We rent out small flying-wing drones by the day; customers fly them by live video through goggles. Many are beginners, so the aircraft take hard knocks and pass over our repair bench between hires.

1. Supply 3,000 a year at a middle price: cost matters, but less than days out of service.
2. It fits a carrying case of 550 x 350 x 140 mm inside, ready to fly, with nothing taken off.
3. Flying mass stays under 250 g, battery included, the limit of our licence class.
4. It carries our digital video set. The transmitter is 32.5 x 30.5 x 14.5 mm, 28 g and 11 W, with four M1.6 threads on a 25.5 mm square in its base. The camera is 20 x 19.5 mm and 8.3 g, with a 115 mm lead. The stalk antenna weighs 3 g. The view ahead must be clear.
5. The transmitter must not overheat in flight. We fly in dry weather only.
6. It flies about 8 minutes (0.13 h) on our packs: three cells, 11.1 V, 520 mAh, 45 x 24 x 21 mm, 45 g, XT30 plug. Customers change packs without tools.
7. It is thrown by hand, so it must stay up from 10 m/s. Full control is needed up to 30 m/s, including hard pull-outs from a dive.
8. It lands on grass without wheels, sometimes nose first. The camera must survive that.
9. Our bench must be able to replace propeller, motor, control servos and video transmitter with hand tools, without cutting the airframe.
10. The motor runs only when armed by radio, and stops if the signal is lost.
11. The maker may be any general product shop with machining, sheet work, welding, printing and assembly, buying in castings, mouldings, composites, electronics and catalogue parts.

The designer's answer:

**What the throw and the dive demand**

I plan for about 260 g, or 2.55 N, a little over the mass limit. At 10 m/s the air's pressure is 61 Pa. A modest lift coefficient of 0.5 then needs 2.55 / (61 x 0.5) = 0.084 m² of wing. At 30 m/s the pressure is 551 Pa, and a pull-out at a lift coefficient of 0.68 gives 551 x 0.0855 x 0.68 = 32 N, over 12 times the weight. Those two cases size the wing and test its root.

Positions below are in mm: x forward from the motor, z up from the wing's chord plane.

**Decisions**

1. **One fixed wing, 500 mm over the fins.** A detachable wing could have more span than the case's 550 mm, but the brief wants nothing taken off, and it would put a joint where bending is greatest. A fixed wing has enough area within the case. Its chord falls from about 205 mm at the root to 123 mm along the tip's face, which gives 8.5 dm².

2. **The propeller pushes from the tail.** In the nose, a 76 mm propeller would turn in front of the camera and meet the ground first. At the tail, motor and propeller put 9.6 g about 160 mm behind the balance point, so something heavy must go forward. At a hand launch the blades follow the fingers, so the controller keeps the armed motor still until the throw has cleared them. Its accelerometer feels the throw, and the delay must be tested.

3. **The battery lies across the nose and fixes the balance.** Its middle is at x = 241. The leading edge is swept 32.5 degrees, which puts the quarter point of the mean chord, near the neutral point, at x = 146. I estimate the balance at x = 159, at 18 per cent of the mean chord. A groove under each wing marks x = 156, the rearmost place allowed, for the bench.

4. **Solid wings of moulded EPP bead foam, 110 g per litre.** The alternative is a printed skin. At 0.4 mm it weighs 2 x 660 cm² x 0.04 cm x 1.24 g/cm³ = 65 g for the two wings alone, before ribs or body, and it cracks where foam springs back. All the foam together is about 0.72 litre, or 79 g. The wing is 11 mm thick at the root and 5.8 mm at the tip.

5. **The body is a shell, closed by a glued belly pan.** A solid body would leave no room for equipment and would add mass. The side walls are 6 mm at the bay's widest line. The bay opens downward for moulding, and a hatch gives access from above. Five millimetres of foam, backed by a 1 mm laminate plate, separate the battery's pocket from the camera's back. A foam skid under the pan's tail keeps the propeller off the ground. Its sole ends 159 - 58 = 101 mm behind the balance point, so on the skid alone the aircraft would tip onto its nose; two foam feet under the bay, 52 mm apart, keep it level.

6. **Keys and a spar join the wings.** Two foam keys a side set height and incidence while the glue cures. A carbon laminate tube, 4 mm across with a 0.5 mm wall and 360 mm long, crosses the hollow body and ties both wings together, so the root doesn't hang on the glue line alone.

7. **The video transmitter sits in the hatch, in the airstream.** Buried in foam, 11 W would have nowhere to go. A 1 mm gap runs round the transmitter. Air enters at two 5 mm nose holes and at the servo-lead channels under the wing roots, then leaves through this gap and the opening behind the hatch. A 1 mm laminate tongue carries the transmitter on four screws, and its tip slides under a keeper in the nose. Two pairs of magnets hold the rear.

8. **Separate elevons on renewable tape.** A hinge cut in the foam needs fewer pieces, but once torn it has to be taped all the same. Here polyurethane film underneath and woven ribbon in the vee stick to each other across the gap.
   - Air load at 30 m/s, with a hinge-moment coefficient of 0.35: 0.35 x 551 Pa x 37.5 cm² x 26 mm = 19 N mm. The tapes add about 4.
   - The rod works 8.7 mm from the servo's axis and 12.5 mm above the hinge. At the worst point of travel the servo needs 0.75 x 23 = 17 N mm. It gives 33 for long periods and 100 at stall.
   - At stall and full throw the rod carries 100 / (8.7 x cos 40°) = 15 N. The 1.2 mm spring wire buckles near π² x 190,000 x 0.102 / 80² = 30 N.

9. **A 1108 outrunner drives a 76 mm propeller directly.** About 2.7 N of thrust, just over the weight, takes an estimated 76 W at the shaft (42 W in theory, at 55 per cent efficiency). At 40,000 rpm that is 76 / 4,190 = 18 mN m. The motor gives 22 at peak and 14 for long, so full throttle is for climbing. Thrust presses the mount's plate on about 80 mm² of foam: 3 N / 80 mm² = 0.04 MPa. A stub in a glued socket, locked by one M2 screw from below, lets the motor come off.

10. **Flat tip fins of 0.5 mm carbon laminate.** They give yaw stability without a rudder and toe in by 4 degrees. Each is about 125 mm long and 49 mm high.

11. **Two fuses and one plug.** The XT30 is the only isolator. A 20 A fuse feeds the motor and a 3 A fuse the rest, so video and controls outlive a short at the motor. The total is 14 A at most, within the plug's 15 A.

**Bought parts**

Motor, propeller, two 5.5 g metal-geared servos, 20 A speed controller, receiver, connectors, magnets, tapes, hot-surface label, clevis pins and keepers, and screws with nylon patches.

**Making, at 3,000 a year**

- Centre section, pan, hatch, wings and elevons: steam-moulded foam. Pockets open up or down, most of them with draft; the camera's pocket needs a slide.
- Horns, motor mount and socket: injection-moulded glass-filled nylon. Clevises: plain nylon, because their cheeks must spring.
- Fins, tongue, keeper and bulkhead plate: routed from laminate plate. Spars: sawn to length.
- Pushrods: bent stainless spring wire with a rolled M1.4 thread.
- Controller: a 0.8 mm circuit board on a foam-tape pad. The board is soldered in a panel, whose rails are then broken off; the three fiducials it needs for placing its parts aren't in the model yet.

**Leads**

Servo leads run inward through channels under the wings. The three motor leads arch over the tail to bullet connectors bedded behind the hatch. The transmitter's leads have slack, so the open hatch can lie on the left wing.

**Assembly**

1. Glue the keeper, bulkhead plate and battery tape into the centre section, then the wings on their keys, then the spar.
2. Screw the motor to its mount, lock that in the socket, and glue the socket into the tail with the plate against the foam.
3. Centre the servos, bed them in hot glue, and fit rods and clevises.
4. Glue spars and horns into the elevons and tape them on. Turn the clevises until the elevons are neutral, then pin them.
5. Fit fins, lower magnets and camera.
6. Load the belly pan with its electronics, glue it in, and plug in the servo, video and motor leads.
7. Fit propeller and battery. Complete the hatch and shut it.

**Service**

Servos peel out of hot glue, and their plugs are reached through the hatch. To change a pack, lift the hatch's tail with a fingertip, part the XT30, then draw the pack back 34 mm and up.

**Check against the brief**

- Volume: met in method; the foam airframe and the nylon fittings are moulded. The three large foam tools have steep shut-offs that will need watching for wear.
- Case: met, at 500 x 306 x 135 mm in 550 x 350 x 140, including propeller screws, antenna and skid.
- Mass: not shown until weighed. The foam weighs 79 g and the other pieces 142, and leads and glue add 12, so it flies near 233 g. Foam of 150 g per litre would add 0.72 x 40 = 29 g and miss the limit, at 262 g. At 233 g only 17 g, or 7 per cent, is left for errors in these estimates; strength, stiffness and balance must be tested in the lighter foam, and the finished aircraft weighed.
- Video set: met; the tongue's holes match the transmitter's 25.5 mm square, and the camera's 115 mm lead has a run of about 100 mm. Clear view: to be tested with the camera's own lens angle, because the nose foam reaches nearly 6 mm ahead of the glass on each side.
- Transmitter temperature: to be tested. I estimate 45 K above the air at 15 m/s. Standing on the ground it has no such stream. Its bare metal can then burn a finger, so the controller holds it at lowest power whenever the aircraft isn't flying, armed or not, and never in the air; that it tells the two apart must be tested. Straight after landing the case is still as hot as in flight, so it bears a hot-surface mark on its top, and its heat on the ground must be measured.
- Eight minutes: to be tested. It allows a mean of 0.52 / 0.13 = 4 A at the very most, video included, as the low-voltage cut-off stops the motor before the pack is empty. Skid and feet face the air with about 8.4 cm². At 15 m/s and a drag coefficient of 1 they add 138 Pa x 0.00084 m² = 0.12 N, which at 45 per cent efficiency takes about 4 of the battery's 44 W.
- Pack change without tools: met.
- Flight from 10 m/s: to be tested; estimated stall is 8.5 m/s.
- Control at 30 m/s: met for servo torque, 17 against 33 N mm. Pull-out strength: to be tested with 32 N spread over the wing. The spar alone would see about 12 N x 93 mm / 4.3 mm³ = 260 MPa, and a carbon tube stands about 600; beyond its ends the foam must carry the bending.
- Grass landings: to be tested. The propeller's disc reaches 13.5 mm below the belly, the price of a 76 mm propeller on this thrust line, so without the skid the blades would strike first. The skid's sole starts 56 mm ahead of them and lies 12 mm below the disc. On flat ground that clears them up to 12 degrees nose up, as 56 x tan 12° = 12 mm, and I estimate that the wing stalls at about that angle. The motor must be stopped before touchdown, and on rough ground some propellers will break. Two screws change one, but the point stays open: the buyer must be asked how many breakages the hire can bear, and the case leaves only about 5 mm for a deeper skid. The tests must also show that skid and feet stand sideways knocks, and that the feet don't trip the aircraft in grass.
- Camera in nose-first landings: to be tested in drops, with the 45 g battery behind the 5 mm bulkhead. A dented lithium pack can catch fire, so a laminate plate of 32 x 20 mm backs the bulkhead behind the whole camera, but for a notch for its lead, and the same drops must leave the pack unmarked.
- Bench replacement: met for all four items. Two screws free the propeller, one screw and three bullet plugs the motor with its mount (four more screws part the two), four screws and its leads' plugs the transmitter; the servos peel out.
- Days out of service: not shown; the bench must time these repairs on a finished aircraft.
- Arming and signal loss: to be tested on the finished electronics.
- Price: not costed; moulds, bought parts and labour must be priced for 3,000 a year before release.

design.py (build123d, millimetres) builds the pieces and their assembly, and ends with product, the parts list, where each made piece names the folder of its shop programs. Its other words: bodies: what moves as one, the first standing still; joins: how the copies of a body hold; joints: a tree, each at 0 in the pose drawn; loops: pins that close a linkage; cables: drawn only; order: each copy with the way it comes from, and how far; show: about six seconds of the product at work; flexes: a piece that bends as the hinge; slings: cloth or cord fast to two bodies; in_place: wound, tied or threaded where it sits; yearly: how many are made in a year; spec: the ratings, loads, sizes and flows of such a product; turn: leaves its place by turning; drives: what moves each axis; balances: it walks, flies, swims or balances. Part 1 of 2:

FILE: design.py
"""FPV flying wing of moulded EPP foam: two elevons, a pusher propeller, digital video.

x points forward, y along the left wing, z up. Sizes are in the airframe, whose origin lies on the
centre line in the wing's chord plane, at the motor. Foam stands for EPP of 110 g per litre, and phenolic laminate for
carbon laminate
"""
import functools
import math

from build123d import *


SPAN = 500
LIFT = 44.5  # chord plane above the floor, which skid and feet touch, 12 below the propeller's disc
DRAFT = 2  # in the pockets of the foam
GLUE = 0.1  # bond line
GRIP = 0.02  # interference of plugs and pins

# Body: x, half width, top, belly
POD = [(23, 4, 12, -3), (30, 11, 18, -5), (55, 22.5, 25, -9), (90, 32.5, 32.5, -11.5), (130, 39.5, 36, -14), (170, 43, 37.5, -17),
       (205, 42.5, 36.5, -19), (235, 37.5, 32.5, -18.5), (258, 31, 26.5, -15), (273, 25, 20.5, -10), (283, 19.5, 13.5, -7),
       (287, 14, 9.5, -5), (288.5, 9, 6, -3)]
POD_FRAMES = 36
POD_FULL = (2.6, 3)  # how full its section is above and below the chord plane; 2 is an ellipse
THRUST_Z = 5.5
TAIL_X = 5
TAIL = [(TAIL_X, 8.5), (30, 12), (55, 13)]  # cone that carries the motor: x, radius
ROOT_LAND, ROOT_END = 0.7, 235  # the wing roots follow the body's side at this distance, and turn out at this x
KEY_X, KEY_L, KEY_REACH, KEY_TOP, KEY_R = (86, 190), 20, 12, 2.4, 3  # two keys a side; the wing lies on them, which sets its height and incidence

# Wing
LEAD_X, LEAD_SWEEP = 262, 32.5  # leading edge, produced to the centre line
HINGE_X, HINGE_SWEEP, HINGE_Z = 64, 12, -0.5  # hinge line, likewise; the trailing edge runs parallel to it
ROOT_Y = 50
# Aerofoil: share of the chord, top and underside at the root, the same at the tip, height of the fillet at the body
AEROFOIL = [(0, 0, 0, 0, 0, 0), (0.01, 1.6, -1.6, 1.2, -1, 0.6), (0.04, 3.4, -2.6, 2.4, -1.3, 1.2), (0.1, 5.2, -3.2, 3.6, -1.4, 1.6),
            (0.2, 7, -3.5, 4.3, -1.3, 2), (0.35, 8, -3, 4.3, -1.1, 2), (0.5, 7.5, -2, 3.8, -0.9, 2.5), (0.65, 5.8, -1.1, 3.1, -0.9, 3.5),
            (0.8, 4, -0.7, 2.6, -0.9, 5), (0.9, 3, -0.7, 2.3, -0.9, 5), (1, 2.2, -0.8, 2.1, -0.9, 0.5)]
RIB_PITCH, RIB_COUNT, FILLET_W = 7, 37, 20
TRAIL_FLARE, LEAD_FLARE, FLARE_Y = 32, 12, (30, 56)  # both edges curve out to meet the body
SPAR_X, SPAR_Z, SPAR_D, SPAR_WALL, SPAR_LENGTH = 106, 0.6, 4, 0.5, 360
CHANNEL_W, CHANNEL_TOP, CHANNEL_Y = 5, 1, (28, 63)  # for the servo's lead, under the wing; it also lets air into the bay
BLISTER, BLISTER_AT, BLISTER_Z, BLISTER_R = 38, (132, 79), -4, 8  # under the wing, the floor of the servo's pocket
BALANCE_AT, BALANCE_MARK, BALANCE_Z = (156, 53), (3, 12), -2  # a groove under each wing marks the rearmost balance point

# Elevon
ELEVON_Y, ELEVON_THROW = (57, 204), (-26, 31)  # down, up
ELEVON_CHORD, ELEVON_T, ELEVON_EDGE, REFLEX = 26, 3.8, 3, 1.1
HINGE_GAP, HINGE_BEVEL, END_GAP = 0.5, 0.8, 1  # to each side of the hinge line
TAPE_W, TAPE_T, TAPE_RISE = 19, 0.1, 3.4
STRIP_AT, STRIP_W, STRIP_H, STRIP_LENGTH = 12.5, 1.5, 1.2, 140  # elevon spar

# Plate parts
PLATE_T, FIN_T = 1, 0.5
FIN_X, FIN_TOE = -15, 4  # its rear edge stands at the full span, and it toes in
FIN_TOP, FIN_H, FIN_KNEE_R, FIN_CORNER_R = 58, 47, 35, 2
FIN_FOOT, FIN_CHIN_R = [(0, -0.7), (98, -2), (126, 0.2)], 300  # its lower edge curves like the tip's underside

# Linkage
ROD_Y, ROD_Z, ROD_D, ROD_BEND_R, ROD_CROSS, ROD_TIP = 92.5, 12, 1.2, 2, 2, 3
ROD_MAJOR, ROD_PITCH, ROD_THREAD, ROD_GRIP = 1.4, 0.3, 12, 8  # M1.4, rolled up from the wire; half a turn of the clevis moves the elevon 0.7 degrees
PIN_X, PIN_D, PIN_LENGTH, KNURL_LENGTH = 48, 1, 4, 1
HORN_T, HORN_FOOT_T, HORN_LIP = 1, 1.8, 2.3  # at the clevis, and in the elevon; its front stands this far above the elevon
HORN_R, HORN_BACK, HORN_FRONT = 3.2, 13, 1.5  # from its hole
HORN_HOLE, HORN_LAND = 1.05, 0.4  # countersunk from both sides to a short land, in which the pin can lean 7 degrees
HORN_FLANGE = (12.5, 16, 1)  # under the elevon, against its spar
HORN_RELIEF = (10, 4, 2.6)  # in the wing, ahead of the horn: length, width, floor above the hinge
CLEVIS_D, CLEVIS_GAP, CLEVIS_END, CLEVIS_SLIT, CLEVIS_BARREL = 4, 1.6, 2.2, 9.5, 10  # lengths from the pin; the cheeks spring apart to unhook it
SHANK_D, SHANK_END, ROD_LEAD_IN = (3.4, 2.8), 21, (1.5, 2.5)
SLEEVE_D, SLEEVE_AT, SLEEVE_LENGTH = 4.8, 4.2, 4.5  # keeps the cheeks shut
SERVO_X, SERVO_Z, SERVO_THROW = 128, 3.3, 40
SERVO_L, SERVO_W, SERVO_H, SERVO_END = 20, 8.5, 23, 4.5  # sub-micro servo; its axis stands SERVO_END from one end
SERVO_DECK, SERVO_COLLAR, EAR_LENGTH, EAR_AT, EAR_T = 5.5, 3, 27, 7, 1.2  # below the arm
SPLINE_D, ARM_T, ARM_HUB, ARM_REACH, ARM_TIP_R, ARM_HOLE = 3.9, 1.5, 6, 17, 2.3, 1.25
ARM_SLOT, WELL, WELL_TOP = (18, 6.6), 10, 4  # the well lets the servo's plug through to the channel

# Hatch and bay
HATCH = [(55, 0), (58, 7), (67.5, 14), (81, 20), (103, 24.5), (128, 28), (152, 30), (174, 30.5), (195, 30), (216, 27.5), (233, 21), (240.5, 11), (242, 0)]
SEAT_Z, HATCH_GAP = 22, 0.4
OPENING = [(79, 15), (103, 20.5), (128, 24.3), (152, 26.3), (200, 26.3), (221, 23.3), (231, 18), (240.5, 8)]  # half plan inside the seat
# The bay is moulded from below, and the belly pan closes it: half plan
BAY = [(43, 10.5), (62, 18.3), (80, 24), (104, 29.5), (130, 33.6), (170, 37), (205, 36.5), (236, 31.5)]
BAY_KNEE, BAY_ROOF, BAY_HAUNCH, BAY_R = 9, 18, 3, 3  # its walls lean in above the knee
BULKHEAD_X, POCKET_W, POCKET_TOP = 256, 47.5, 12.3  # the battery's pocket ends at a wall of foam behind the camera
GUARD, GUARD_Z = (32, 20), -9.5  # plate on that wall, between the air inlets; it keeps the camera off the battery
GUARD_NOTCH = (5.8, 15.5, 7)  # for the camera's lead: middle, floor, width
DUCT_W, DUCT_TOP = 30, 16.5  # over the battery, for the cooling air and the camera's lead
FLOOR_Z, PAN_RIM, PAN_REBATE = -10, [(43, -3.5), (200, -10)], 1.2  # the pan's rim bears in a rebate
PAN_WALL, DISH_X, BOARD_WELL_Z, PAD_Z = 3.5, (90, 149), -10.5, -11.5  # the pan stays solid over the skid
SKID = [(-6, 44, 72, 12), (-LIFT, 45.5, 58, 9)]  # its root in the pan, and its sole: height, rear, front, width
FOOT_Y, FOOT = 26, [(-13, 178, 198, 10), (-LIFT, 184, 196, 7)]  # likewise, one on each side ahead of the balance point
TRAY_X, TRAY, TRAY_Z = 213, (36, 39), -14  # a well for the pigtail; the battery slides on its rims
HOLLOW, HATCH_WALL, BOSS_D = [(78, 14), (104, 20.5), (130, 24), (168, 26.5)], 3.5, 12  # under the hatch, round the antenna's boss
OUTLET_X, OUTLET_W, OUTLET_Z = (40, 63), 16, 11  # takes the motor's leads and a fingertip under the hatch's tail, and lets cooling air out
SPIGOT, SPIGOT_H = [(218, 15.5), (227, 15), (236, 8)], 4  # under the hatch's nose, the land for the tongue
KEEPER_X, KEEPER_L, KEEPER_W, KEEPER_Z = 248.5, 17, 12, 19.2  # under the nose's deck, against which the tongue presses it
TONGUE = [(19.5, 10), (-27, 10), (-27, 15.5), (24, 15.5), (37, 7), (50.5, 7)]  # half plan from the video unit, which its two prongs carry
MAGNET_X, MAGNET_Y, MAGNET_D, MAGNET_T = 71, 9, 5, 2
SCOOP = [(257, 32), (261.5, 22.5), (294, 15), (294, 32)]  # plan of the air scoop under the nose's lip, on each side
SCOOP_Z, INLET_D, INLET_AT, INLET_WAY, INLET_DEPTH = 7, 5, (260.3, 25, 2.5), (-1, -1, 0), 9
COAX_D, COAX_AT, COAX_WAY, COAX_DEPTH = 6, (4, 4), (-1, 0.35, 1), 19  # through the bulkhead, from the camera's back to the duct
AERIAL_D, AERIAL_AT, AERIAL_WAY, AERIAL_DEPTH = 2.5, (220.5, 32.5, 25), (-0.4, -0.5, -0.8), 15

# Motor 1108 and propeller, 3 inch
MOUNT_T, HEAD_ROOM = 1.5, (2.5, 11)  # in the foam, for the motor screws' heads: depth, width
STUB_D, STUB_PLAY, STUB_CORE, LOCK_AT = 5, 0.25, (3, 3), 7.5  # the mount's stub slides into a glued socket, and a cross screw holds it
STUB_FLAT, FLAT_PLAY = 1.9, 0.05  # from the axis; the flat clocks the motor, and the screw draws it tight
SOCKET_L, SOCKET_W, SOCKET_SKIRT, SOCKET_WALL = 12, 7.8, 7, 1.2
MOTOR_D, MOTOR_H, BASE_T, BELL_TOP = 14.5, 14.7, 2.6, 2
MOTOR_PCD, PROP_PCD = 9, 5  # M2 patterns of 11xx motors
STATOR_D, STACK, SLOTS, POLES, SHAFT_D = 11, 8, 9, 12, 1.5
BEARING_D, BEARING_W, TUBE_D = 4, 2, 5  # 681X
PROP_D, PROP_PITCH, PROP_RAKE, PROP_ANGLE, HUB_D, HUB_H = 76, 50, 2.5, 25, 9, 4
BLADE = [(3.8, 3.6, 1.6), (9, 6.5, 1.3), (15, 8.5, 1.1), (22, 9, 1), (29, 8, 0.9), (34, 6.5, 0.8), (37, 4, 0.7), (PROP_D / 2, 1.5, 0.5)]  # radius, chord, thickness

# Video
CAMERA_X, CAMERA_Z, CAMERA_W, CAMERA_H, CAMERA_L, LENS_D, LENS_L = 261, 0.5, 20, 19.5, 12, 17, 9.5
CAMERA_SILL = 5  # the foam under the camera ends this far ahead of its back
VIDEO_X, VIDEO_TOP, VIDEO_TILT, VIDEO_L, VIDEO_W, VIDEO_H, VIDEO_HOLES = 199.5, 36.5, 4, 30.5, 32.5, 14.5, 25.5
VIDEO_GAP, VIDEO_THREAD = 1, 4  # the bay's air is drawn out through the gap, along all four sides; depth of the M1.6 holes in its base
VIDEO_PORT, GROOVE_W = 4.8, 9  # the antenna's lead leaves its rear face this far below the top, into a groove of the hatch
ANTENNA_X, ANTENNA_Z, ANTENNA_LEAN = 145, 37, 15  # where it leaves the hatch
STALK_D, STALK_IN, STALK_OUT, NECK_D, NECK_H, HEAD_D, HEAD_H = 4.6, 16, 32, 6.4, 4, 16, 18

# Electrics
BATTERY, BATTERY_TAPE, BATTERY_TAB = (24, 45, 21), (2, 20, 14), (38, 12, 0.3)  # the pack lies across the nose, taped to the bulkhead
BOARD_X, BOARD_L, BOARD_W, BOARD_T, BOARD_R, BOARD_PLAY = 172, 46, 38, 0.8, 3, 0.5  # it lies across the bay
PAD, PAD_AT, PAD_R = (34, 34, 3), (0, -1.3), 2  # foam tape under the board
LEAD_AT, LEAD_PITCH, LEAD_HOLE = {"battery": (19.5, -11), "motor": (-20, -13.8)}, 4.8, 1.6  # on the board, for soldered leads
HEADER_AT = {"left servo": (16, 17.3), "right servo": (-18.4, 17.3)}  # their plugs leave room for the body of a USB-C plug
RECEIVER_SOCKET_AT, VIDEO_SOCKET_AT, THROTTLE_SOCKET_AT = (19, 11.3), (19, 2.2), (-19.3, -6.4)
USB_AT, USB, USB_WALL = (5.3, 15.3), (8.94, 3.16, 6.5), 0.3  # USB type C, upright
XT30_AT, XT30_PITCH, XT30, XT30_GRIP, XT30_CUP = (209, 8), 5, (5.2, 10.2, 9), 7, (1.8, 2)  # on a pigtail, loose on the floor
CUP_SLEEVE = (2.8, 4)  # diameter and length of the sleeve on each of the XT30's solder cups
HEADER_PITCH, HEADER_HOLE, SH_PITCH = 2.54, 1, 1
ESC_AT, ESC = (218.5, -27.5), (27, 5.5, 13)  # on edge, behind the right air inlet
RECEIVER_AT, RECEIVER, UNIT_SEAT = (222, 27.5), (18, 4, 11), 2  # both stand in seats of the floor
SPLICE_AT, SPLICE_SLOPE, SPLICE_D, SPLICE_LENGTH = (27, 0, 23.5), 22, 3.2, 15
SPLICE_PITCH = 3.25  # each phase has a bullet connector in a sleeve of its own; the sleeves are bedded in the body, clear of the propeller
BULLET_D, BULLET_PIN, BULLET_COLLAR, BULLET_SOCKET, BULLET_CUP = 2.8, (2, 6), 4, 9, (1.9, 2)

# Worked out from the sizes above
HINGE_WAY = Vector(-math.sin(math.radians(HINGE_SWEEP)), math.cos(math.radians(HINGE_SWEEP)), 0)
ARM_Y = ROD_Y - ROD_BEND_R - ROD_CROSS / 2
ROD_LENGTH = SERVO_X - PIN_X - SHANK_END + ROD_GRIP
CHANNEL_X = SERVO_X + SERVO_L / 2 - SERVO_END
BOARD_Z = PAD_Z + PAD[2]
BOARD_TOP = BOARD_Z + BOARD_T
MOTOR_X = TAIL_X - MOUNT_T
STUB_L = HEAD_ROOM[0] + SOCKET_L - 1
UNIT_Z = FLOOR_Z - UNIT_SEAT
BATTERY_X = BULKHEAD_X - PLATE_T - BATTERY_TAPE[0] - BATTERY[0] / 2
TAPE_LENGTH = ELEVON_Y[1] - ELEVON_Y[0] - 2
STRIP_Z = HORN_FLANGE[2] + GLUE
LOW, HIGH = -30, 50  # below and above all foam but skid and feet
ON_BASE = (Align.CENTER, Align.CENTER, Align.MIN)
HANGING = (Align.CENTER, Align.CENTER, Align.MAX)


def lead_x(y):
    return LEAD_X - y * math.tan(math.radians(LEAD_SWEEP))


def hinge_x(y):
    return HINGE_X - y * math.tan(math.radians(HINGE_SWEEP))


def across(y):
    """The plane of a rib: sketches on it are drawn in x and z."""
    return Plane.XZ.offset(-y)


def both_sides(half):
    """A closed plan from the points of its left half."""
    return [*((x, -y) for x, y in half), *((x, y) for x, y in reversed(half) if y)]


def even(rows, count):
    """Rows at even steps, on curves that pass through the given ones and never overshoot them."""
    steps = [math.dist(a, b) for a, b in zip(rows, rows[1:])]
    rates = [[(v - u) / h for u, v in zip(a, b)] for a, b, h in zip(rows, rows[1:], steps)]
    slopes = [rates[0], *([2 * p * q / (p + q) if p * q > 0 else 0 for p, q in zip(a, b)] for a, b in zip(rates, rates[1:])), rates[-1]]
    out = []
    for i in range(count):
        s, k = i * sum(steps) / (count - 1), 0
        while k < len(steps) - 1 and s > steps[k]:
            s, k = s - steps[k], k + 1
        t, h = s / steps[k], steps[k]
        out.append([(1 + 2 * t) * (1 - t) ** 2 * a + t * (1 - t) ** 2 * h * p + t * t * (3 - 2 * t) * b + t * t * (t - 1) * h * q
                    for a, b, p, q in zip(rows[k], rows[k + 1], slopes[k], slopes[k + 1])])
    return out


# ---------------------------------------------------------------- the skin

def frame(x, half, top, belly, count=24):
    """The body's section at x, from the keel round to the keel."""
    points = []
    for k in range(count):
        c, s = math.sin(2 * math.pi * k / count), -math.cos(2 * math.pi * k / count)
        full, high = (POD_FULL[0], top) if s > 0 else (POD_FULL[1], -belly)
        r = (abs(c) ** full + abs(s) ** full) ** (-1 / full)
        points.append(Vector(x, half * r * c, high * r * s))
    ways = [points[(k + 1) % count] - points[k - 1] for k in range(count)]
    for k in (count // 4, 3 * count // 4):
        ways[k] = Vector(0, 0, ways[k].Z)  # upright at the widest line, where the mould parts
    return Wire([Edge.make_spline([*points, points[0]], [way / 2 for way in (*ways, ways[0])], parameters=list(range(count + 1)), scale=False)])


@functools.cache
def pod():
    return Solid.make_loft([frame(*row) for row in even(POD, POD_FRAMES)])


def half_width(x):
    """Of the body with its tail cone, at x."""
    rows = even(POD, POD_FRAMES)
    a, b = next(((a, b) for a, b in zip(rows, rows[1:]) if x < b[0]), rows[-2:])
    return max(a[1] + (b[1] - a[1]) * (x - a[0]) / (b[0] - a[0]), TAIL[0][1])


def rib(y):
    """The wing's section at y, from the trailing edge over the top and back underneath."""
    near, far = FLARE_Y
    nose = lead_x(y) + LEAD_FLARE * min(max(far - y, 0) / (far - near), 1) ** 2
    tail = hinge_x(y) - ELEVON_CHORD - TRAIL_FLARE * (max(far - y, 0) / far) ** 1.3
    out = (y - ROOT_Y) / (SPAN / 2 - ROOT_Y)
    top, under = [], []
    for share, root_top, root_under, tip_top, tip_under, fillet_h in AEROFOIL:
        x = nose + (tail - nose) * share
        swell = fillet_h * min(max(1 - (y - half_width(x)) / FILLET_W, 0), 1.3) ** 2
        top.append(Vector(x, y, root_top + (tip_top - root_top) * out + swell))
        under.append(Vector(x, y, root_under + (tip_under - root_under) * out))
    along = [math.sqrt(row[0]) for row in AEROFOIL]
    skin = Edge.make_spline(top[::-1] + under[1:], parameters=[-t for t in along[::-1]] + along[1:])
    return Wire([skin, Edge.make_line(under[-1], top[-1])])


@functools.cache
def panel():
    """The left wing's loft, from inside the body to beyond the tip."""
    return Solid.make_loft([rib(1 + k * RIB_PITCH) for k in range(RIB_COUNT)])


@functools.cache
def tail_cone():
    with BuildPart() as cone:
        with BuildSketch(Plane(origin=(0, 0, THRUST_Z), x_dir=(1, 0, 0), z_dir=(0, 1, 0))):
            with BuildLine():
                Spline(*TAIL)
                Polyline(TAIL[-1], (TAIL[-1][0], 0), (TAIL_X, 0), TAIL[0])
            make_face()
        revolve(axis=Axis((0, 0, THRUST_Z), (1, 0, 0)))
    return cone.part


@functools.cache
def inside_seam():
    """All that lies between the two wing roots."""
    side = [(x - ROOT_LAND * (x < TAIL[-1][0]), half + ROOT_LAND) for x, half, *_ in even(POD, POD_FRAMES) if x < ROOT_END - 3]
    side.append((ROOT_END, half_width(ROOT_END) + ROOT_LAND))
    with BuildPart() as room:
        with BuildSketch(Plane.XY.offset(LOW)):
            with BuildLine():
                seam = Spline(*both_sides([*side[::-1], (POD[0][0] - 3 * ROOT_LAND, 0)]))
                Polyline(seam @ 1, seam @ 1 + Vector(10, 20), seam @ 1 + Vector(70, 20), seam @ 0 + Vector(70, -20), seam @ 0 + Vector(10, -20), seam @ 0)
            make_face()
        extrude(amount=HIGH - LOW, dir=(0, 0, 1))
    return room.part


def root_keys(gap):
    """The room of the keys, right across the body."""
    with BuildPart() as keys:
        for x in KEY_X:
            with BuildSketch(Plane.XY.offset(KEY_TOP)):
                with Locations((x, 0)):
                    RectangleRounded(KEY_L + 2 * gap, 2 * (half_width(x) + KEY_REACH + gap), KEY_R + gap)
            extrude(amount=LOW - KEY_TOP)
    return keys.part


def hatch_room(gap):
    """The hatch's plan, drafted upward from its seat."""
    middle = (HATCH[0][0] + HATCH[-1][0]) / 2
    half_l, half_w = middle - HATCH[0][0], max(y for _, y in HATCH)
    with BuildPart() as room:
        for z in (SEAT_Z, HIGH):
            grow = gap + (z - SEAT_Z) * math.tan(math.radians(DRAFT))
            points = [(middle + (x - middle) * (1 + grow / half_l), y * (1 + grow / half_w)) for x, y in both_sides(HATCH)]
            with BuildSketch(Plane.XY.offset(z)):
                with BuildLine():
                    Spline(*points, periodic=True)
                make_face()
        loft(ruled=True)
    return room.part


# ---------------------------------------------------------------- foam

def fin_plane():
    """The outer face of the left fin, from its rear edge."""
    toe = math.radians(FIN_TOE)
    return Plane(origin=(FIN_X, SPAN / 2, 0), x_dir=(math.cos(toe), -math.sin(toe), 0), z_dir=(-math.sin(toe), -math.cos(toe), 0))


def slot_section(x, width, top):
    """A drafted slot with a round end, open downward."""
    foot = width / 2 + (top - LOW) * math.tan(math.radians(DRAFT / 2))
    with BuildSketch() as section:
        with BuildLine():
            arc = CenterArc((x, top - width / 2), width / 2, 0, 180)
            Polyline(arc @ 1, (x - foot, LOW), (x + foot, LOW), arc @ 0)
        make_face()
    return section.sketch


@functools.cache
def underside_slots():
    """The spar's slot and the servo leads' channels, through wings and centre section."""
    with BuildPart() as slots:
        with BuildSketch(across(0)):
            add(slot_section(SPAR_X, SPAR_D + GLUE, SPAR_Z + SPAR_D / 2))
        extrude(amount=SPAR_LENGTH / 2 + 1, both=True)
        for start in (CHANNEL_Y[1], -CHANNEL_Y[0]):
            with BuildSketch(across(start)):
                add(slot_section(CHANNEL_X, CHANNEL_W, CHANNEL_TOP))
            extrude(amount=CHANNEL_Y[1] - CHANNEL_Y[0], dir=(0, -1, 0))
    return slots.part


@functools.cache
def wing_skin():
    with BuildPart() as skin:
        add(panel())
        add(tail_cone())
        with BuildSketch(Plane.XY.offset(BLISTER_Z / 4)):
            with Locations(BLISTER_AT):
                RectangleRounded(BLISTER, BLISTER, BLISTER_R)
        extrude(amount=BLISTER_Z * 3 / 4, taper=45)
        split(bisect_by=across(GLUE / 2), keep=Keep.BOTTOM)
        split(bisect_by=fin_plane().offset(FIN_T), keep=Keep.TOP)
        add(inside_seam().moved(Location((-GLUE, GLUE, 0))), mode=Mode.SUBTRACT)
    return skin.part


@functools.cache
def wing_top_pockets():
    """Servo pocket, the elevon's cut-out with its bevel, and the horn's relief."""
    inner, outer = ELEVON_Y[0] - END_GAP, ELEVON_Y[1] + END_GAP
    with BuildPart() as pockets:
        with BuildSketch(Plane.XY.offset(SERVO_Z - SERVO_W / 2)):
            with Locations((CHANNEL_X, ARM_Y - (SERVO_H + SERVO_COLLAR) / 2)):
                Rectangle(SERVO_L + 2 * GLUE, SERVO_H - SERVO_COLLAR + 2 * GLUE)
            with Locations((CHANNEL_X, ARM_Y - EAR_AT - EAR_T / 2)):
                Rectangle(EAR_LENGTH + 1, EAR_T + 0.6)
            with Locations((SERVO_X, ARM_Y)):
                Rectangle(*ARM_SLOT)
        extrude(amount=12, taper=-DRAFT / 2)
        with BuildSketch(across(inner)):
            with Locations((hinge_x(inner), HINGE_Z)):
                Polygon((HINGE_GAP, 0), (HINGE_GAP + 2 * HINGE_BEVEL, 2 * ELEVON_T), (-2 * ELEVON_CHORD, 2 * ELEVON_T), (-2 * ELEVON_CHORD, 0), align=None)
        extrude(amount=(outer - inner) / HINGE_WAY.Y, dir=HINGE_WAY)
        with BuildSketch(Plane.XY.offset(HINGE_Z + HORN_RELIEF[2])):
            with Locations((hinge_x(ROD_Y), ROD_Y)):
                RectangleRounded(2 * HORN_RELIEF[0], HORN_RELIEF[1], 1.5)
        extrude(amount=ELEVON_T, taper=-DRAFT)
    return pockets.part


@functools.cache
def wing_under_pockets():
    """Flat land for the hinge tape, room for the mount's socket and the motor screws' heads, the well of the servo's lead, the keys' seats and the balance mark."""
    inner, outer = ELEVON_Y[0] - END_GAP, ELEVON_Y[1] + END_GAP
    with BuildPart() as pockets:
        with BuildSketch(across(inner)):
            with Locations((hinge_x(inner), HINGE_Z)):
                Polygon((-2 * ELEVON_CHORD, 0), (-2 * ELEVON_CHORD, -4), (TAPE_W / 2 + 4.5, -4), (TAPE_W / 2 + 0.5, 0), align=None)
        extrude(amount=(outer - inner) / HINGE_WAY.Y, dir=HINGE_WAY)
        with BuildSketch(Plane.YZ.offset(TAIL_X)):
            add(slot_section(0, SOCKET_W + GLUE, THRUST_Z + (SOCKET_W + GLUE) / 2))
        extrude(amount=POD[0][0] - TAIL_X + 1)  # through to the root's face
        with BuildSketch(Plane.XY.offset(THRUST_Z + HEAD_ROOM[1] / 2)):
            with Locations((TAIL_X, 0)):
                RectangleRounded(2 * HEAD_ROOM[0], HEAD_ROOM[1], 0.5)
        extrude(amount=-HEAD_ROOM[1] - 6)
        with BuildSketch(Plane.XY.offset(WELL_TOP)):
            with Locations((CHANNEL_X, ARM_Y - SERVO_H - WELL / 2 + 2)):
                Rectangle(WELL, WELL)
        extrude(amount=-2 * WELL, taper=-DRAFT)
        add(root_keys(GLUE))
        with BuildSketch(Plane.XY.offset(BALANCE_Z)):
            with Locations(BALANCE_AT):
                Rectangle(*BALANCE_MARK)
        extrude(amount=LOW / 3, taper=-2 * DRAFT)
    return pockets.part


@functools.cache
def make_left_wing():
    with BuildPart() as wing:
        add(wing_skin())
        add(wing_top_pockets(), mode=Mode.SUBTRACT)
        add(wing_under_pockets(), mode=Mode.SUBTRACT)
        add(underside_slots(), mode=Mode.SUBTRACT)
    return wing.part


def make_right_wing():
    with BuildPart() as wing:
        mirror(make_left_wing(), about=Plane.XZ)
    return wing.part


@functools.cache
def centre_skin():
    """The body, with the narrow fairings and the keys against which the wing roots are glued."""
    with BuildPart() as skin:
        add(pod())
        add(tail_cone() & inside_seam())
        fairing = panel() & (inside_seam() + root_keys(0))
        add(fairing)
        mirror(fairing, about=Plane.XZ)
    return skin.part


def splice_place(phase):
    """The mouth of a bullet socket; z points to the speed controller."""
    return Location(SPLICE_AT, (0, SPLICE_SLOPE, 0)) * Plane.YZ.location * Pos(phase * SPLICE_PITCH, 0, BULLET_COLLAR + 1)


@functools.cache
def centre_top_pockets():
    """Hatch seat and opening, the outlet, and the seats of the motor's connectors and the magnets."""
    with BuildPart() as pockets:
        add(hatch_room(HATCH_GAP))
        with BuildSketch(Plane.XY.offset(BAY_KNEE)) as opening:
            Polygon(*both_sides(OPENING), align=None)
            offset(amount=(BAY_KNEE - SEAT_Z) * math.tan(math.radians(DRAFT)), kind=Kind.INTERSECTION)
            fillet(opening.vertices(), BAY_R)
        extrude(amount=SEAT_Z + 1 - BAY_KNEE, taper=-DRAFT)
        with BuildSketch(Plane.XY.offset(OUTLET_Z)):
            with Locations((sum(OUTLET_X) / 2, 0)):
                RectangleRounded(OUTLET_X[1] - OUTLET_X[0], OUTLET_W, 2 * BAY_R)
        extrude(amount=SEAT_Z + 7 - OUTLET_Z, taper=-DRAFT / 2)
        with BuildSketch(Plane(splice_place(0))):
            with GridLocations(SPLICE_PITCH, 0, 3, 1):
                Circle((SPLICE_D + GLUE) / 2)
            Rectangle(2 * SPLICE_PITCH + SPLICE_D + GLUE, 2 * SPLICE_D, align=(Align.CENTER, Align.MIN))
        extrude(amount=SPLICE_LENGTH)
        with Locations(*((MAGNET_X, side * MAGNET_Y, SEAT_Z) for side in (1, -1))):
            Cylinder((MAGNET_D + GLUE) / 2, 2 * MAGNET_T)
    return pockets.part


def pan_room(gap):
    """All that lies under the pan's rim, within its plan."""
    pocket = [(BAY[-1][0], POCKET_W / 2), (BULKHEAD_X, POCKET_W / 2)]
    with BuildPart() as room:
        with BuildSketch() as plan:
            Polygon(*both_sides([*BAY, *pocket]), align=None)
            offset(amount=PAN_REBATE + gap, kind=Kind.INTERSECTION)
            fillet(plan.vertices(), BAY_R)
        extrude(amount=-LOW, dir=(0, 0, -1), taper=-DRAFT)
        with BuildSketch(across(0)):
            Polygon((0, PAN_RIM[0][1]), *PAN_RIM, (CAMERA_X, FLOOR_Z), (CAMERA_X, LOW), (0, LOW), align=None)
        extrude(amount=HIGH, both=True, mode=Mode.INTERSECT)
    return room.part


@functools.cache
def centre_under_pockets():
    """The bay, the battery's pocket with the duct and the tongue's slot above it, and the rebate for the belly pan."""
    lean = math.tan(math.radians(DRAFT))
    with BuildPart() as pockets:
        for z, inset in ((FLOOR_Z - 2, (FLOOR_Z - 2) * lean), (BAY_KNEE, BAY_KNEE * lean), (BAY_ROOF, BAY_HAUNCH)):
            with BuildSketch(Plane.XY.offset(z)) as plan:
                Polygon(*both_sides(BAY), align=None)
                offset(amount=-inset, kind=Kind.INTERSECTION)
                fillet(plan.vertices(), BAY_R)
        loft(ruled=True)
        for front, width, top in ((BULKHEAD_X, POCKET_W, POCKET_TOP), (BULKHEAD_X - 0.5, DUCT_W, DUCT_TOP),
                                  (KEEPER_X + KEEPER_W / 2 + GLUE, KEEPER_L + 2 * GLUE, KEEPER_Z + PLATE_T)):
            with BuildSketch(Plane.XY.offset(top)):
                with Locations((front, 0)):
                    RectangleRounded(BATTERY[0] + 2 * BAY_R, width, 1.5, align=(Align.MAX, Align.CENTER))
            extrude(amount=FLOOR_Z - 1 - top)
        add(pan_room(GLUE))
    return pockets.part


@functools.cache
def centre_nose_pocket():
    """The camera's pocket, open forward. The bulkhead behind it bears the camera's whole back."""
    with BuildPart() as pocket:
        with BuildSketch(Plane.YZ.offset(CAMERA_X)):
            with Locations((0, CAMERA_Z)):
                RectangleRounded(CAMERA_W + GLUE, CAMERA_H + GLUE, 1)
        extrude(amount=POD[-1][0] + 5 - CAMERA_X, taper=-DRAFT / 4)
    return pocket.part


@functools.cache
def centre_scoops():
    """The two air scoops, and the gap under the lens, all open downward."""
    with BuildPart() as scoops:
        with BuildSketch(Plane.XY.offset(SCOOP_Z)) as plan:
            Polygon(*SCOOP, align=None)
            fillet(plan.vertices().sort_by_distance((*SCOOP[1], SCOOP_Z))[0], BAY_R)
        extrude(amount=SCOOP_Z - LOW, dir=(0, 0, -1), taper=-DRAFT)
        mirror(about=Plane.XZ)
        with BuildSketch(Plane.XY.offset(CAMERA_Z - CAMERA_H / 4)):
            with Locations((CAMERA_X + CAMERA_SILL, 0)):
                Rectangle(2 * CAMERA_W, CAMERA_W + 0.5, align=(Align.MIN, Align.CENTER))
        extrude(amount=-CAMERA_H, taper=-DRAFT)
    return scoops.part


def centre_holes():
    """Drilled after moulding: mouth, way, diameter and depth of the two air inlets and of the holes for the aerial and the camera's lead."""
    flip = lambda v: (v[0], -v[1], v[2])
    return [(INLET_AT, INLET_WAY, INLET_D, INLET_DEPTH), (flip(INLET_AT), flip(INLET_WAY), INLET_D, INLET_DEPTH),
            (AERIAL_AT, AERIAL_WAY, AERIAL_D, AERIAL_DEPTH), (tuple(Vector(CAMERA_X, *COAX_AT) - Vector(COAX_WAY) * COAX_D / 2), COAX_WAY, COAX_D, COAX_DEPTH)]


@functools.cache
def make_centre_section():
    with BuildPart() as centre:
        add(centre_skin())
        add(centre_under_pockets(), mode=Mode.SUBTRACT)
        add(centre_top_pockets(), mode=Mode.SUBTRACT)
        add(centre_nose_pocket(), mode=Mode.SUBTRACT)
        add(centre_scoops(), mode=Mode.SUBTRACT)
        add(underside_slots(), mode=Mode.SUBTRACT)
        for mouth, way, d, depth in centre_holes():
            with BuildSketch(Plane(origin=mouth, z_dir=way).offset(-d)):
                Circle(d / 2)
            extrude(amount=depth + d, mode=Mode.SUBTRACT)
    return centre.part


def lining(wall, rear, front):
    """The body, one wall smaller, over a little more than this length."""
    return Solid.make_loft([frame(x, half - wall, top - wall, belly + wall) for x, half, top, belly in even(POD, POD_FRAMES) if rear - 12 < x < front + 12])


@functools.cache
def pan_skin():
    with BuildPart() as skin:
        add(pod())
        add(tail_cone())
        add(pan_room(0), mode=Mode.INTERSECT)
        for y, sections in ((0, SKID), (FOOT_Y, FOOT), (-FOOT_Y, FOOT)):
            for z, rear, front, width in sections:
                with BuildSketch(Plane.XY.offset(z)):
                    with Locations((rear, y)):
                        RectangleRounded(front - rear, width, BAY_R, align=(Align.MIN, Align.CENTER))
            loft(ruled=True)
    return skin.part


@functools.cache
def pan_pockets():
    """The dish behind the controller, the seats of its board and pad, the pigtail's well, and the seats of speed controller and receiver."""
    with BuildPart() as pockets:
        with Locations((DISH_X[0], 0, 0)):
            Box(DISH_X[1] - DISH_X[0], 2 * HIGH, -LOW, align=(Align.MIN, Align.CENTER, Align.MAX))
        add(lining(PAN_WALL, *DISH_X), mode=Mode.INTERSECT)
        for x, size, radius, floor in ((BOARD_X, (BOARD_W, BOARD_L), BOARD_R, BOARD_WELL_Z), (BOARD_X - PAD_AT[1], PAD[1::-1], PAD_R, PAD_Z),
                                       (TRAY_X, TRAY, BAY_R, TRAY_Z)):
            with BuildSketch(Plane.XY.offset(floor)):
                with Locations((x, 0)):
                    RectangleRounded(size[0] + BOARD_PLAY, size[1] + BOARD_PLAY, radius)
            extrude(amount=-floor, taper=-DRAFT)
        for place, size in ((ESC_AT, ESC), (RECEIVER_AT, RECEIVER)):
            with Locations((*place, UNIT_Z)):
                Box(size[0] + GLUE, size[1] + GLUE, UNIT_SEAT + 1, align=ON_BASE)
    return pockets.part


@functools.cache
def make_belly_pan():
    with BuildPart() as pan:
        add(pan_skin())
        add(pan_pockets(), mode=Mode.SUBTRACT)
    return pan.part


def video_place():
    """The middle of the video unit's top."""
    return Location((VIDEO_X, 0, VIDEO_TOP), (0, VIDEO_TILT, 0))


def antenna_place():
    return Location((ANTENNA_X, 0, ANTENNA_Z), (0, -ANTENNA_LEAN, 0))


def tongue_place():
    """The tongue's underside, below the middle of the video unit."""
    return video_place() * Pos(0, 0, -VIDEO_H - PLATE_T)


@functools.cache
def hatch_skin():
    with BuildPart() as skin:
        add(pod() & hatch_room(0))
        with BuildSketch(Plane.XY.offset(SEAT_Z)) as plan:
            Polygon(*both_sides(SPIGOT), align=None)
            fillet(plan.vertices(), BAY_R)
        extrude(amount=SPIGOT_H, dir=(0, 0, -1), taper=2 * DRAFT)
    return skin.part


@functools.cache
def hatch_pockets():
    """Hollow with the groove for the antenna's lead, the video unit's shaft, and the seats of tongue and magnets; all open downward."""
    rear, half = min(x for x, _ in TONGUE) - GLUE, max(y for _, y in TONGUE) + GLUE
    with BuildPart() as pockets:
        with BuildSketch(Plane.XY.offset(SEAT_Z - 1)) as plan:
            Polygon(*both_sides([*HOLLOW, (HOLLOW[-1][0], GROOVE_W / 2), (VIDEO_X, GROOVE_W / 2)]), align=None)
            fillet(plan.vertices(), BAY_R)
        extrude(amount=HIGH - SEAT_Z, dir=(0, 0, 1), taper=DRAFT)
        add(lining(HATCH_WALL, HOLLOW[0][0], VIDEO_X), mode=Mode.INTERSECT)
        with BuildSketch(Plane.XY.offset(SEAT_Z - 1)):
            with Locations((ANTENNA_X + 3, 0)):
                Circle(BOSS_D / 2)
        extrude(amount=HIGH - SEAT_Z, taper=-DRAFT, mode=Mode.SUBTRACT)
        with BuildSketch(Plane.XY.offset(VIDEO_TOP + 1.5)):
            with Locations((VIDEO_X, 0)):
                RectangleRounded(VIDEO_L + 2 * VIDEO_GAP, VIDEO_W + 2 * VIDEO_GAP, 2)
        extrude(amount=-VIDEO_H - 2 * SPIGOT_H, taper=-VIDEO_TILT)
        with Locations(tongue_place() * Pos(rear, 0, PLATE_T)):
            Box(TONGUE[-1][0] - rear, 2 * half, SPIGOT_H, align=(Align.MIN, Align.CENTER, Align.MAX))
        with Locations(*((MAGNET_X, side * MAGNET_Y, SEAT_Z) for side in (1, -1))):
            Cylinder((MAGNET_D + GLUE) / 2, 2 * MAGNET_T)
    return pockets.part


@functools.cache
def make_hatch():
    with BuildPart() as hatch:
        add(hatch_skin())
        add(hatch_pockets(), mode=Mode.SUBTRACT)
        with Locations(antenna_place()):
            Cylinder((STALK_D + GLUE) / 2, 50, mode=Mode.SUBTRACT)
    return hatch.part


def elevon_section():
    """In x and z from the hinge: flat under the tape, then reflexed."""
    top = ELEVON_T + REFLEX
    return [(-HINGE_GAP, 0), (-HINGE_GAP - HINGE_BEVEL, ELEVON_T), (-ELEVON_CHORD + 0.3, top), (-ELEVON_CHORD, top - ELEVON_EDGE), (-STRIP_AT - 2, 0)]


def strip_place():
    """The middle of the elevon spar's slot at the underside, from the hinge's inner end."""
    return Location(HINGE_WAY * ((ELEVON_Y[1] - ELEVON_Y[0]) / 2 / HINGE_WAY.Y) - Vector(STRIP_AT, 0, 0), (0, 0, HINGE_SWEEP))


@functools.cache
def elevon_blank():
    """With the slots for its spar and the horn."""
    with BuildPart() as elevon:
        with BuildSketch(across(0)):
            Polygon(*elevon_section(), align=None)
        extrude(amount=(ELEVON_Y[1] - ELEVON_Y[0]) / HINGE_WAY.Y, dir=HINGE_WAY)
        with Locations(strip_place()):
            Box(STRIP_W + GLUE, STRIP_LENGTH + 1, 2 * (STRIP_Z + STRIP_H), mode=Mode.SUBTRACT)
        with BuildSketch(Plane.XY.offset(-1)):
            with Locations((PIN_X - HORN_BACK - GLUE - hinge_x(ELEVON_Y[0]), ROD_Y - ELEVON_Y[0])):
                Rectangle(HORN_BACK, HORN_FOOT_T + GLUE, align=(Align.MIN, Align.CENTER))
        extrude(amount=2 * ELEVON_T, mode=Mode.SUBTRACT)
    return elevon.part


def flange_seat():
    """Under the elevon, for the horn's flange."""
    length, width, thick = HORN_FLANGE
    with BuildPart() as seat:
        with Locations((hinge_x(ROD_Y) - hinge_x(ELEVON_Y[0]), ROD_Y - ELEVON_Y[0], 0)):
            Box(2 * (length + 2.5), width + 0.5, 2 * thick)
    return seat.part


@functools.cache
def make_left_elevon():
    """Its origin is the hinge's inner end."""
    with BuildPart() as elevon:
        add(elevon_blank())
        add(flange_seat(), mode=Mode.SUBTRACT)
    return elevon.part


def make_right_elevon():
    with BuildPart() as elevon:
        mirror(make_left_elevon(), about=Plane.XZ)
    return elevon.part


def make_controller_pad():
    with BuildPart() as pad:
        with BuildSketch():
            RectangleRounded(*PAD[:2], PAD_R)
        extrude(amount=PAD[2])
    return pad.part


# ---------------------------------------------------------------- carbon

def make_fin():
    with BuildPart() as fin:
        with BuildSketch() as outline:
            Polygon(*FIN_FOOT, (FIN_TOP, FIN_H), (0, FIN_H), align=None)
            fillet(outline.vertices().sort_by_distance((FIN_TOP, FIN_H))[0], FIN_KNEE_R)
            fillet(outline.vertices().sort_by_distance(FIN_FOOT[1])[0], FIN_CHIN_R)
            fillet(outline.vertices().group_by(Axis.X)[0], FIN_CORNER_R)
            fillet(outline.vertices().sort_by(Axis.X)[-1], FIN_CORNER_R / 4)
        extrude(amount=FIN_T)
    return fin.part


def make_hatch_tongue():
    """Its tip goes under the keeper, and the video unit is screwed to its prongs."""
    with BuildPart() as tongue:
        with BuildSketch() as outline:
            Polygon(*both_sides(TONGUE), align=None)
            fillet(outline.vertices().filter_by(lambda corner: corner.X < TONGUE[-1][0] - 1), 2)
            fillet(outline.vertices().group_by(Axis.X)[-1], 5)  # leads into its slot
            with GridLocations(VIDEO_HOLES, VIDEO_HOLES, 2, 2):
                Circle(0.9, mode=Mode.SUBTRACT)
        extrude(amount=PLATE_T, dir=(0, 0, 1))
    return tongue.part


def make_hatch_keeper():
    with BuildPart() as keeper:
        with BuildSketch():
            RectangleRounded(KEEPER_W, KEEPER_L, 1.5)
        extrude(amount=PLATE_T)
    return keeper.part


def make_bulkhead_plate():
    """It stands on the bulkhead's rear face."""
    middle, floor, width = GUARD_NOTCH
    with BuildPart() as plate:
        with BuildSketch(Plane.YZ):
            RectangleRounded(*GUARD, 1.5, align=(Align.CENTER, Align.MIN))
            with Locations((middle, floor)):
                RectangleRounded(width, GUARD[1], 1.5, align=(Align.CENTER, Align.MIN), mode=Mode.SUBTRACT)
        extrude(amount=PLATE_T)
    return plate.part


def make_main_spar():
    with BuildPart() as spar:
        with BuildSketch(Plane.XZ):
            Circle(SPAR_D / 2)
            Circle(SPAR_D / 2 - SPAR_WALL, mode=Mode.SUBTRACT)
        extrude(amount=SPAR_LENGTH / 2, both=True)
    return spar.part


def make_elevon_spar():
    with BuildPart() as strip:
        Box(STRIP_W, STRIP_LENGTH, STRIP_H, align=ON_BASE)
    return strip.part


# ---------------------------------------------------------------- linkage

@functools.cache
def horn_blank():
    """Its origin is the clevis pin's hole; its foot goes through the elevon from below."""
    length, width, thick = HORN_FLANGE
    foot, skin, edge = HINGE_Z - ROD_Z, HINGE_Z + ELEVON_T - ROD_Z, hinge_x(ROD_Y) - PIN_X - HINGE_GAP - HINGE_BEVEL - 0.3
    lip, sweep_back = skin + HORN_LIP, width * math.tan(math.radians(HINGE_SWEEP))
    with BuildPart() as horn:
        with BuildSketch() as outline:
            with BuildLine():
                crown = CenterArc((0, 0), HORN_R, -10, 145)
                Polyline(crown @ 1, (-HORN_BACK, skin), (-HORN_BACK, foot + thick / 2), (edge, foot + thick / 2), (edge, lip), (HORN_FRONT, lip), crown @ 0)
            make_face()
            fillet(outline.vertices().sort_by_distance((edge, lip))[0], 1)
        extrude(amount=HORN_FOOT_T / 2, both=True)
        with BuildSketch(Plane.YZ):
            Polygon(*both_sides([(foot, HORN_FOOT_T / 2), (lip, HORN_FOOT_T / 2), (-HORN_R, HORN_T / 2), (HORN_R + 1, HORN_T / 2)]), align=None)
        extrude(amount=HORN_BACK + 1, both=True, mode=Mode.INTERSECT)
        for z, shorter, thinner in ((-width / 2, sweep_back, 0.2), (0, 0, 0), (width / 2, sweep_back, 0.2)):  # it suits both wings
            with BuildSketch(Plane.XY.offset(z)):
                with Locations((edge - length / 2, foot + thick / 2)):
                    Rectangle(length - shorter, thick - thinner)
        loft(ruled=True)
    return horn.part


def make_horn():
    with BuildPart() as horn:
        add(horn_blank())
        with Locations(Plane.XY.offset(HORN_T / 2), Plane.YX.offset(HORN_T / 2)):
            CounterSinkHole(HORN_HOLE / 2, (HORN_HOLE + HORN_T - HORN_LAND) / 2, HORN_T, 90)
    return horn.part


def make_pushrod():
    """Its origin is the middle of the Z-bend, in the servo arm's hole."""
    step = ROD_BEND_R + ROD_CROSS / 2
    with BuildPart() as rod:
        with BuildLine() as path:
            FilletPolyline((-ROD_LENGTH, step), (0, step), (0, -step), (ROD_BEND_R + ROD_TIP, -step), radius=ROD_BEND_R)
        with BuildSketch(Plane.YZ.offset(-ROD_LENGTH)):
            with Locations((step, 0)):
                Circle(ROD_D / 2)
        sweep(path=path.line)
        with BuildSketch(Plane.YZ.offset(-ROD_LENGTH)):
            with Locations((step, 0)):
                Circle(ROD_MAJOR / 2)
        extrude(amount=ROD_THREAD)
    return rod.part


@functools.cache
def clevis_blank():
    with BuildPart() as blank:
        with BuildSketch(Plane.XY) as outline:
            Polygon((-CLEVIS_END, 0), (SHANK_END, 0), (SHANK_END, SHANK_D[1] / 2 - 0.3), (SHANK_END - 0.3, SHANK_D[1] / 2), (CLEVIS_BARREL + 1, SHANK_D[0] / 2),
                    (CLEVIS_BARREL, CLEVIS_D / 2), (-CLEVIS_END, CLEVIS_D / 2), align=None)
            fillet(outline.vertices().sort_by_distance((-CLEVIS_END, CLEVIS_D / 2))[0], 1)
        revolve(axis=Axis.X)
        Box(2 * CLEVIS_SLIT, CLEVIS_GAP, 2 * CLEVIS_D, mode=Mode.SUBTRACT)
    return blank.part


def make_clevis():
    """Its origin is the middle of the pin."""
    with BuildPart() as clevis:
        add(clevis_blank())
        Cylinder(PIN_D / 2, 2 * PIN_LENGTH, rotation=(90, 0, 0), mode=Mode.SUBTRACT)
        with Locations(Plane.YZ.offset(SHANK_END)):
            CounterBoreHole(ROD_MAJOR / 2, ROD_LEAD_IN[0] / 2, ROD_LEAD_IN[1], SHANK_END - CLEVIS_SLIT + 1)  # M1.4
    return clevis.part


def make_clevis_pin():
    """Its knurl is 1.2 across and bites into one cheek; the other cheek slips off its plain end."""
    with BuildPart() as pin:
        Cylinder(PIN_D / 2, PIN_LENGTH, align=ON_BASE)
        Cylinder(PIN_D / 2 + 2 * GRIP, KNURL_LENGTH, align=ON_BASE)
        chamfer(pin.edges().sort_by(Axis.Z)[-1], 0.15)
    return pin.part


def make_rod_sleeve():
    with BuildPart() as sleeve:
        with BuildSketch(Plane.YZ):
            Circle(SLEEVE_D / 2)
            Circle(CLEVIS_D / 2 - GRIP, mode=Mode.SUBTRACT)
        extrude(amount=SLEEVE_LENGTH)
    return sleeve.part


def make_hinge_tape():
    with BuildPart() as tape:
        Box(TAPE_W, TAPE_LENGTH, TAPE_T, align=HANGING)
    return tape.part


def make_counter_tape():
    """Folded into the hinge's vee."""
    foot, rim = HINGE_GAP * HINGE_WAY.Y, (HINGE_GAP + HINGE_BEVEL * TAPE_RISE / ELEVON_T) * HINGE_WAY.Y
    half = [(foot, 0), (rim, TAPE_RISE), (rim - TAPE_T, TAPE_RISE), (foot - TAPE_T, TAPE_T)]
    with BuildPart() as tape:
        with BuildSketch(Plane.XZ):
            Polygon(*half, *((-x, z) for x, z in reversed(half)), align=None)
        extrude(amount=TAPE_LENGTH / 2, both=True)
    return tape.part

def make_servo_case():
    """The output's axis is z, and the arm's middle lies at z = 0."""
    middle = SERVO_L / 2 - SERVO_END
    with BuildPart() as case:
        with BuildSketch(Plane.XY.offset(-SERVO_H)):
            with Locations((middle, 0)):
                RectangleRounded(SERVO_L, SERVO_W, 0.8)
        extrude(amount=SERVO_H - SERVO_DECK)
        with BuildSketch(Plane.XY.offset(-SERVO_DECK)):
            Circle(SERVO_W / 2 - 0.2)
            with Locations((SERVO_END, 0)):
                Circle(2.4)  # cover of the third gear
        extrude(amount=SERVO_DECK - SERVO_COLLAR)
        with BuildSketch(Plane.XY.offset(-EAR_AT)):
            with Locations((middle, 0)):
                RectangleRounded(EAR_LENGTH, SERVO_W - 0.5, 1)
                with GridLocations(EAR_LENGTH - 3.4, 0, 2, 1):
                    Circle(0.9, mode=Mode.SUBTRACT)
        extrude(amount=-EAR_T)
        with Locations((0, 0, -SERVO_COLLAR)):
            Hole(SPLINE_D / 2 + 0.03, 5)
    return case.part


def make_servo_output():
    with BuildPart() as output:
        with Locations((0, 0, ARM_T / 2 - 1)):
            Cylinder(SPLINE_D / 2, SERVO_COLLAR + 4.7, align=HANGING)
            Hole(0.8, 3)
    return output.part


def make_servo_arm():
    """It points along x."""
    with BuildPart() as arm:
        with BuildSketch(Plane.XY.offset(-ARM_T / 2)):
            Circle(ARM_HUB / 2)
            with Locations((ARM_REACH - ARM_TIP_R, 0)):
                Circle(ARM_TIP_R)
            make_hull()
            with Locations((ROD_Z - SERVO_Z, 0)):
                Circle(ARM_HOLE / 2, mode=Mode.SUBTRACT)
        extrude(amount=ARM_T)
        Cylinder(ARM_HUB / 2, SERVO_COLLAR - 0.4, align=HANGING)
        with Locations((0, 0, ARM_T / 2 - 1)):
            Cylinder(SPLINE_D / 2, SERVO_COLLAR, align=HANGING, mode=Mode.SUBTRACT)
        Hole(0.9)
    return arm.part


def screw(d, length, head_d, head_h, key):
    with BuildPart() as part:
        Cylinder(head_d / 2, head_h, align=ON_BASE)
        chamfer(part.edges().sort_by(Axis.Z)[-1], head_h / 10)
        Cylinder(d / 2, length, align=HANGING)
        chamfer(part.edges().sort_by(Axis.Z)[0], d / 10)
        with BuildSketch(Plane.XY.offset(head_h)):
            RegularPolygon(key / 2, 6, major_radius=False)
        extrude(amount=-head_h * 0.55, mode=Mode.SUBTRACT)
    return part.part


def make_arm_screw():
    return screw(1.6, 3, 3, 1.6, 1.5)


def make_video_screw():
    return screw(1.6, 4, 3, 1.6, 1.5)


def make_motor_screw():
    return screw(2, 4, 3.8, 2, 1.5)


def make_propeller_screw():
    return screw(2, 6, 3.8, 2, 1.5)


def make_mount_screw():
    return make_propeller_screw()


# ---------------------------------------------------------------- propeller drive; z points aft from the motor's base

def stub_section(diameter, flat):
    with BuildSketch() as section:
        Circle(diameter / 2)
        with Locations((0, flat)):
            Rectangle(diameter, diameter, align=(Align.CENTER, Align.MIN), mode=Mode.SUBTRACT)
    return section.sketch


@functools.cache
def mount_blank():
    with BuildPart() as mount:
        with BuildSketch():
            Circle(TAIL[0][1])
        extrude(amount=-MOUNT_T, taper=1)
        with BuildSketch(Plane.XY.offset(-MOUNT_T)):
            add(stub_section(STUB_D, STUB_FLAT))
        extrude(amount=-STUB_L, taper=0.5)
        chamfer(mount.edges().group_by(Axis.Z)[0], 0.5)
        with BuildSketch():
            Circle(STUB_CORE[0] / 2)  # clears the end of the motor's shaft
        extrude(amount=-STUB_CORE[1], taper=2, mode=Mode.SUBTRACT)
        with PolarLocations(MOTOR_PCD / 2, 4, 45):
            Cylinder(1.1, 2 * MOUNT_T, mode=Mode.SUBTRACT)
    return mount.part


def lock_plane():
    """The seat of the mount screw's head, under the socket."""
    return Plane(origin=(0, SOCKET_W / 2, -MOUNT_T - LOCK_AT), x_dir=(1, 0, 0), z_dir=(0, 1, 0))


def make_motor_mount():
    with BuildPart() as mount:
        add(mount_blank())
        with Locations(lock_plane()):
            Hole(1, SOCKET_W)  # M2
    return mount.part


@functools.cache
def socket_blank():
    """Its bore follows the stub; two skirts lengthen the glued faces and guard the screw's head."""
    mouth = -MOUNT_T - HEAD_ROOM[0]
    with BuildPart() as socket:
        with BuildSketch(Plane.XY.offset(mouth)):
            Circle(SOCKET_W / 2)
            Rectangle(SOCKET_W, SOCKET_SKIRT, align=(Align.CENTER, Align.MIN))
            with Locations((0, SOCKET_W / 2)):
                RectangleRounded(SOCKET_W - 2 * SOCKET_WALL, SOCKET_SKIRT, 0.5, align=(Align.CENTER, Align.MIN), mode=Mode.SUBTRACT)
        extrude(amount=-SOCKET_L, taper=0.5)
        with BuildSketch(Plane.XY.offset(-MOUNT_T)):
            add(stub_section(STUB_D + STUB_PLAY, STUB_FLAT + FLAT_PLAY))
        extrude(amount=-HEAD_ROOM[0] - SOCKET_L, taper=0.5, mode=Mode.SUBTRACT)
        with Locations((0, 0, mouth)):
            Cone(STUB_FLAT - 0.1, STUB_D / 2 + 0.5, 1.2, align=HANGING, mode=Mode.SUBTRACT)
    return socket.part


def make_mount_socket():
    with BuildPart() as socket:
        add(socket_blank())
        with Locations(lock_plane()):
            Hole(1.1, SOCKET_W / 2)
    return socket.part


def make_motor_base():
    tube_h = MOTOR_H - BELL_TOP - 0.3
    with BuildPart() as base:
        Cylinder(MOTOR_D / 2, BASE_T, align=ON_BASE)
        chamfer(base.edges().sort_by(Axis.Z)[0], 0.4)
        Cylinder(TUBE_D / 2, tube_h, align=ON_BASE)
        with PolarLocations(MOTOR_PCD / 2, 4, 45):
            Cylinder(1, 2 * BASE_T, mode=Mode.SUBTRACT)
        with PolarLocations(MOTOR_PCD / 2 + 0.7, 4):
            Cylinder(1.4, 2 * BASE_T, mode=Mode.SUBTRACT)  # cooling holes
        Hole(BEARING_D / 2 - 0.4)
        Cylinder(BEARING_D / 2, 2 * (BEARING_W + 1.5), mode=Mode.SUBTRACT)
        with Locations((0, 0, tube_h)):
            Hole(BEARING_D / 2, BEARING_W)
    return base.part


def make_motor_stator():
    """Nine wound teeth on the base's tube."""
    with BuildPart() as stator:
        with BuildSketch(Plane.XY.offset(BASE_T + 1)):
            Circle(STATOR_D / 2)
        extrude(amount=STACK)
        with BuildSketch(Plane.XY.offset(BASE_T + 0.4)):
            Circle(STATOR_D / 2 - 0.7)  # the coils stand out at both ends
        extrude(amount=STACK + 1.2)
        with PolarLocations(STATOR_D / 2, SLOTS):
            Box(4.4, 0.5, 2 * MOTOR_H, mode=Mode.SUBTRACT)
        Hole(TUBE_D / 2)
    return stator.part


def make_motor_bearing():
    with BuildPart() as bearing:
        Cylinder(BEARING_D / 2, BEARING_W, align=ON_BASE)
        Hole(SHAFT_D / 2 + 0.015)
    return bearing.part


def make_motor_bell():
    """Steel ring, twelve magnets, spoked top, and the shaft with its clip."""
    skirt = BASE_T + 0.4
    with BuildPart() as bell:
        with Locations((0, 0, MOTOR_H)):
            Cylinder(MOTOR_D / 2, MOTOR_H - skirt, align=HANGING)
        chamfer(bell.edges().sort_by(Axis.Z)[-1], 1.2)
        Cylinder(MOTOR_D / 2 - 0.8, MOTOR_H - BELL_TOP, align=ON_BASE, mode=Mode.SUBTRACT)
        with BuildSketch(Plane.XY.offset(BASE_T + 1)):
            with PolarLocations(STATOR_D / 2 + 0.25, POLES):
                Rectangle(1.2, 2.4, align=(Align.MIN, Align.CENTER))
        extrude(amount=STACK)
        with Locations((0, 0, MOTOR_H)):
            with PolarLocations(HUB_D / 2 + 0.8, 6, 30):
                Cylinder(0.9, 2 * BELL_TOP, mode=Mode.SUBTRACT)  # air windows
            with PolarLocations(PROP_PCD / 2, 2):
                Cylinder(1, 2 * BELL_TOP, mode=Mode.SUBTRACT)
        with Locations((0, 0, 0.4)):
            Cylinder(SHAFT_D / 2, MOTOR_H + HUB_H - 1, align=ON_BASE)
        with Locations((0, 0, 1.05)):
            Cylinder(SHAFT_D, 0.4, align=ON_BASE)
    return bell.part


def make_propeller():
    """Three blades; it turns clockwise seen from behind."""
    with BuildPart() as blade:
        for radius, chord, thick in BLADE:
            with BuildSketch(Plane.YZ.offset(radius)):
                with Locations((0, HUB_H / 2 - PROP_RAKE * (radius / (PROP_D / 2)) ** 1.5)):
                    Ellipse(chord / 2, thick / 2, rotation=min(math.degrees(math.atan(PROP_PITCH / (2 * math.pi * radius))), 40))
        loft()
    with BuildPart() as propeller:
        Cylinder(HUB_D / 2, HUB_H, align=ON_BASE)
        with PolarLocations(0, 3):
            add(blade.part)
        Hole(SHAFT_D / 2)
        with PolarLocations(PROP_PCD / 2, 2):
            Hole(1.05)
    return propeller.part


def make_motor_plug():
    """Its origin is the socket's mouth."""
    with BuildPart() as plug:
        Cylinder(BULLET_D / 2 - GLUE, BULLET_COLLAR, align=HANGING)
        Cylinder(BULLET_PIN[0] / 2 + GRIP / 2, BULLET_PIN[1], align=ON_BASE)
        chamfer(plug.edges().sort_by(Axis.Z)[-1], 0.4)
        with Locations(Plane.YX.offset(BULLET_COLLAR)):
            Hole(BULLET_CUP[0] / 2, BULLET_CUP[1])
    return plug.part


def make_motor_socket():
    with BuildPart() as socket:
        Cylinder(BULLET_D / 2, BULLET_SOCKET, align=ON_BASE)
        with Locations(Plane.YX):
            Hole(BULLET_PIN[0] / 2, BULLET_PIN[1] + 0.3)
        with Locations((0, 0, BULLET_SOCKET)):
            Hole(BULLET_CUP[0] / 2, BULLET_CUP[1])
    return socket.part
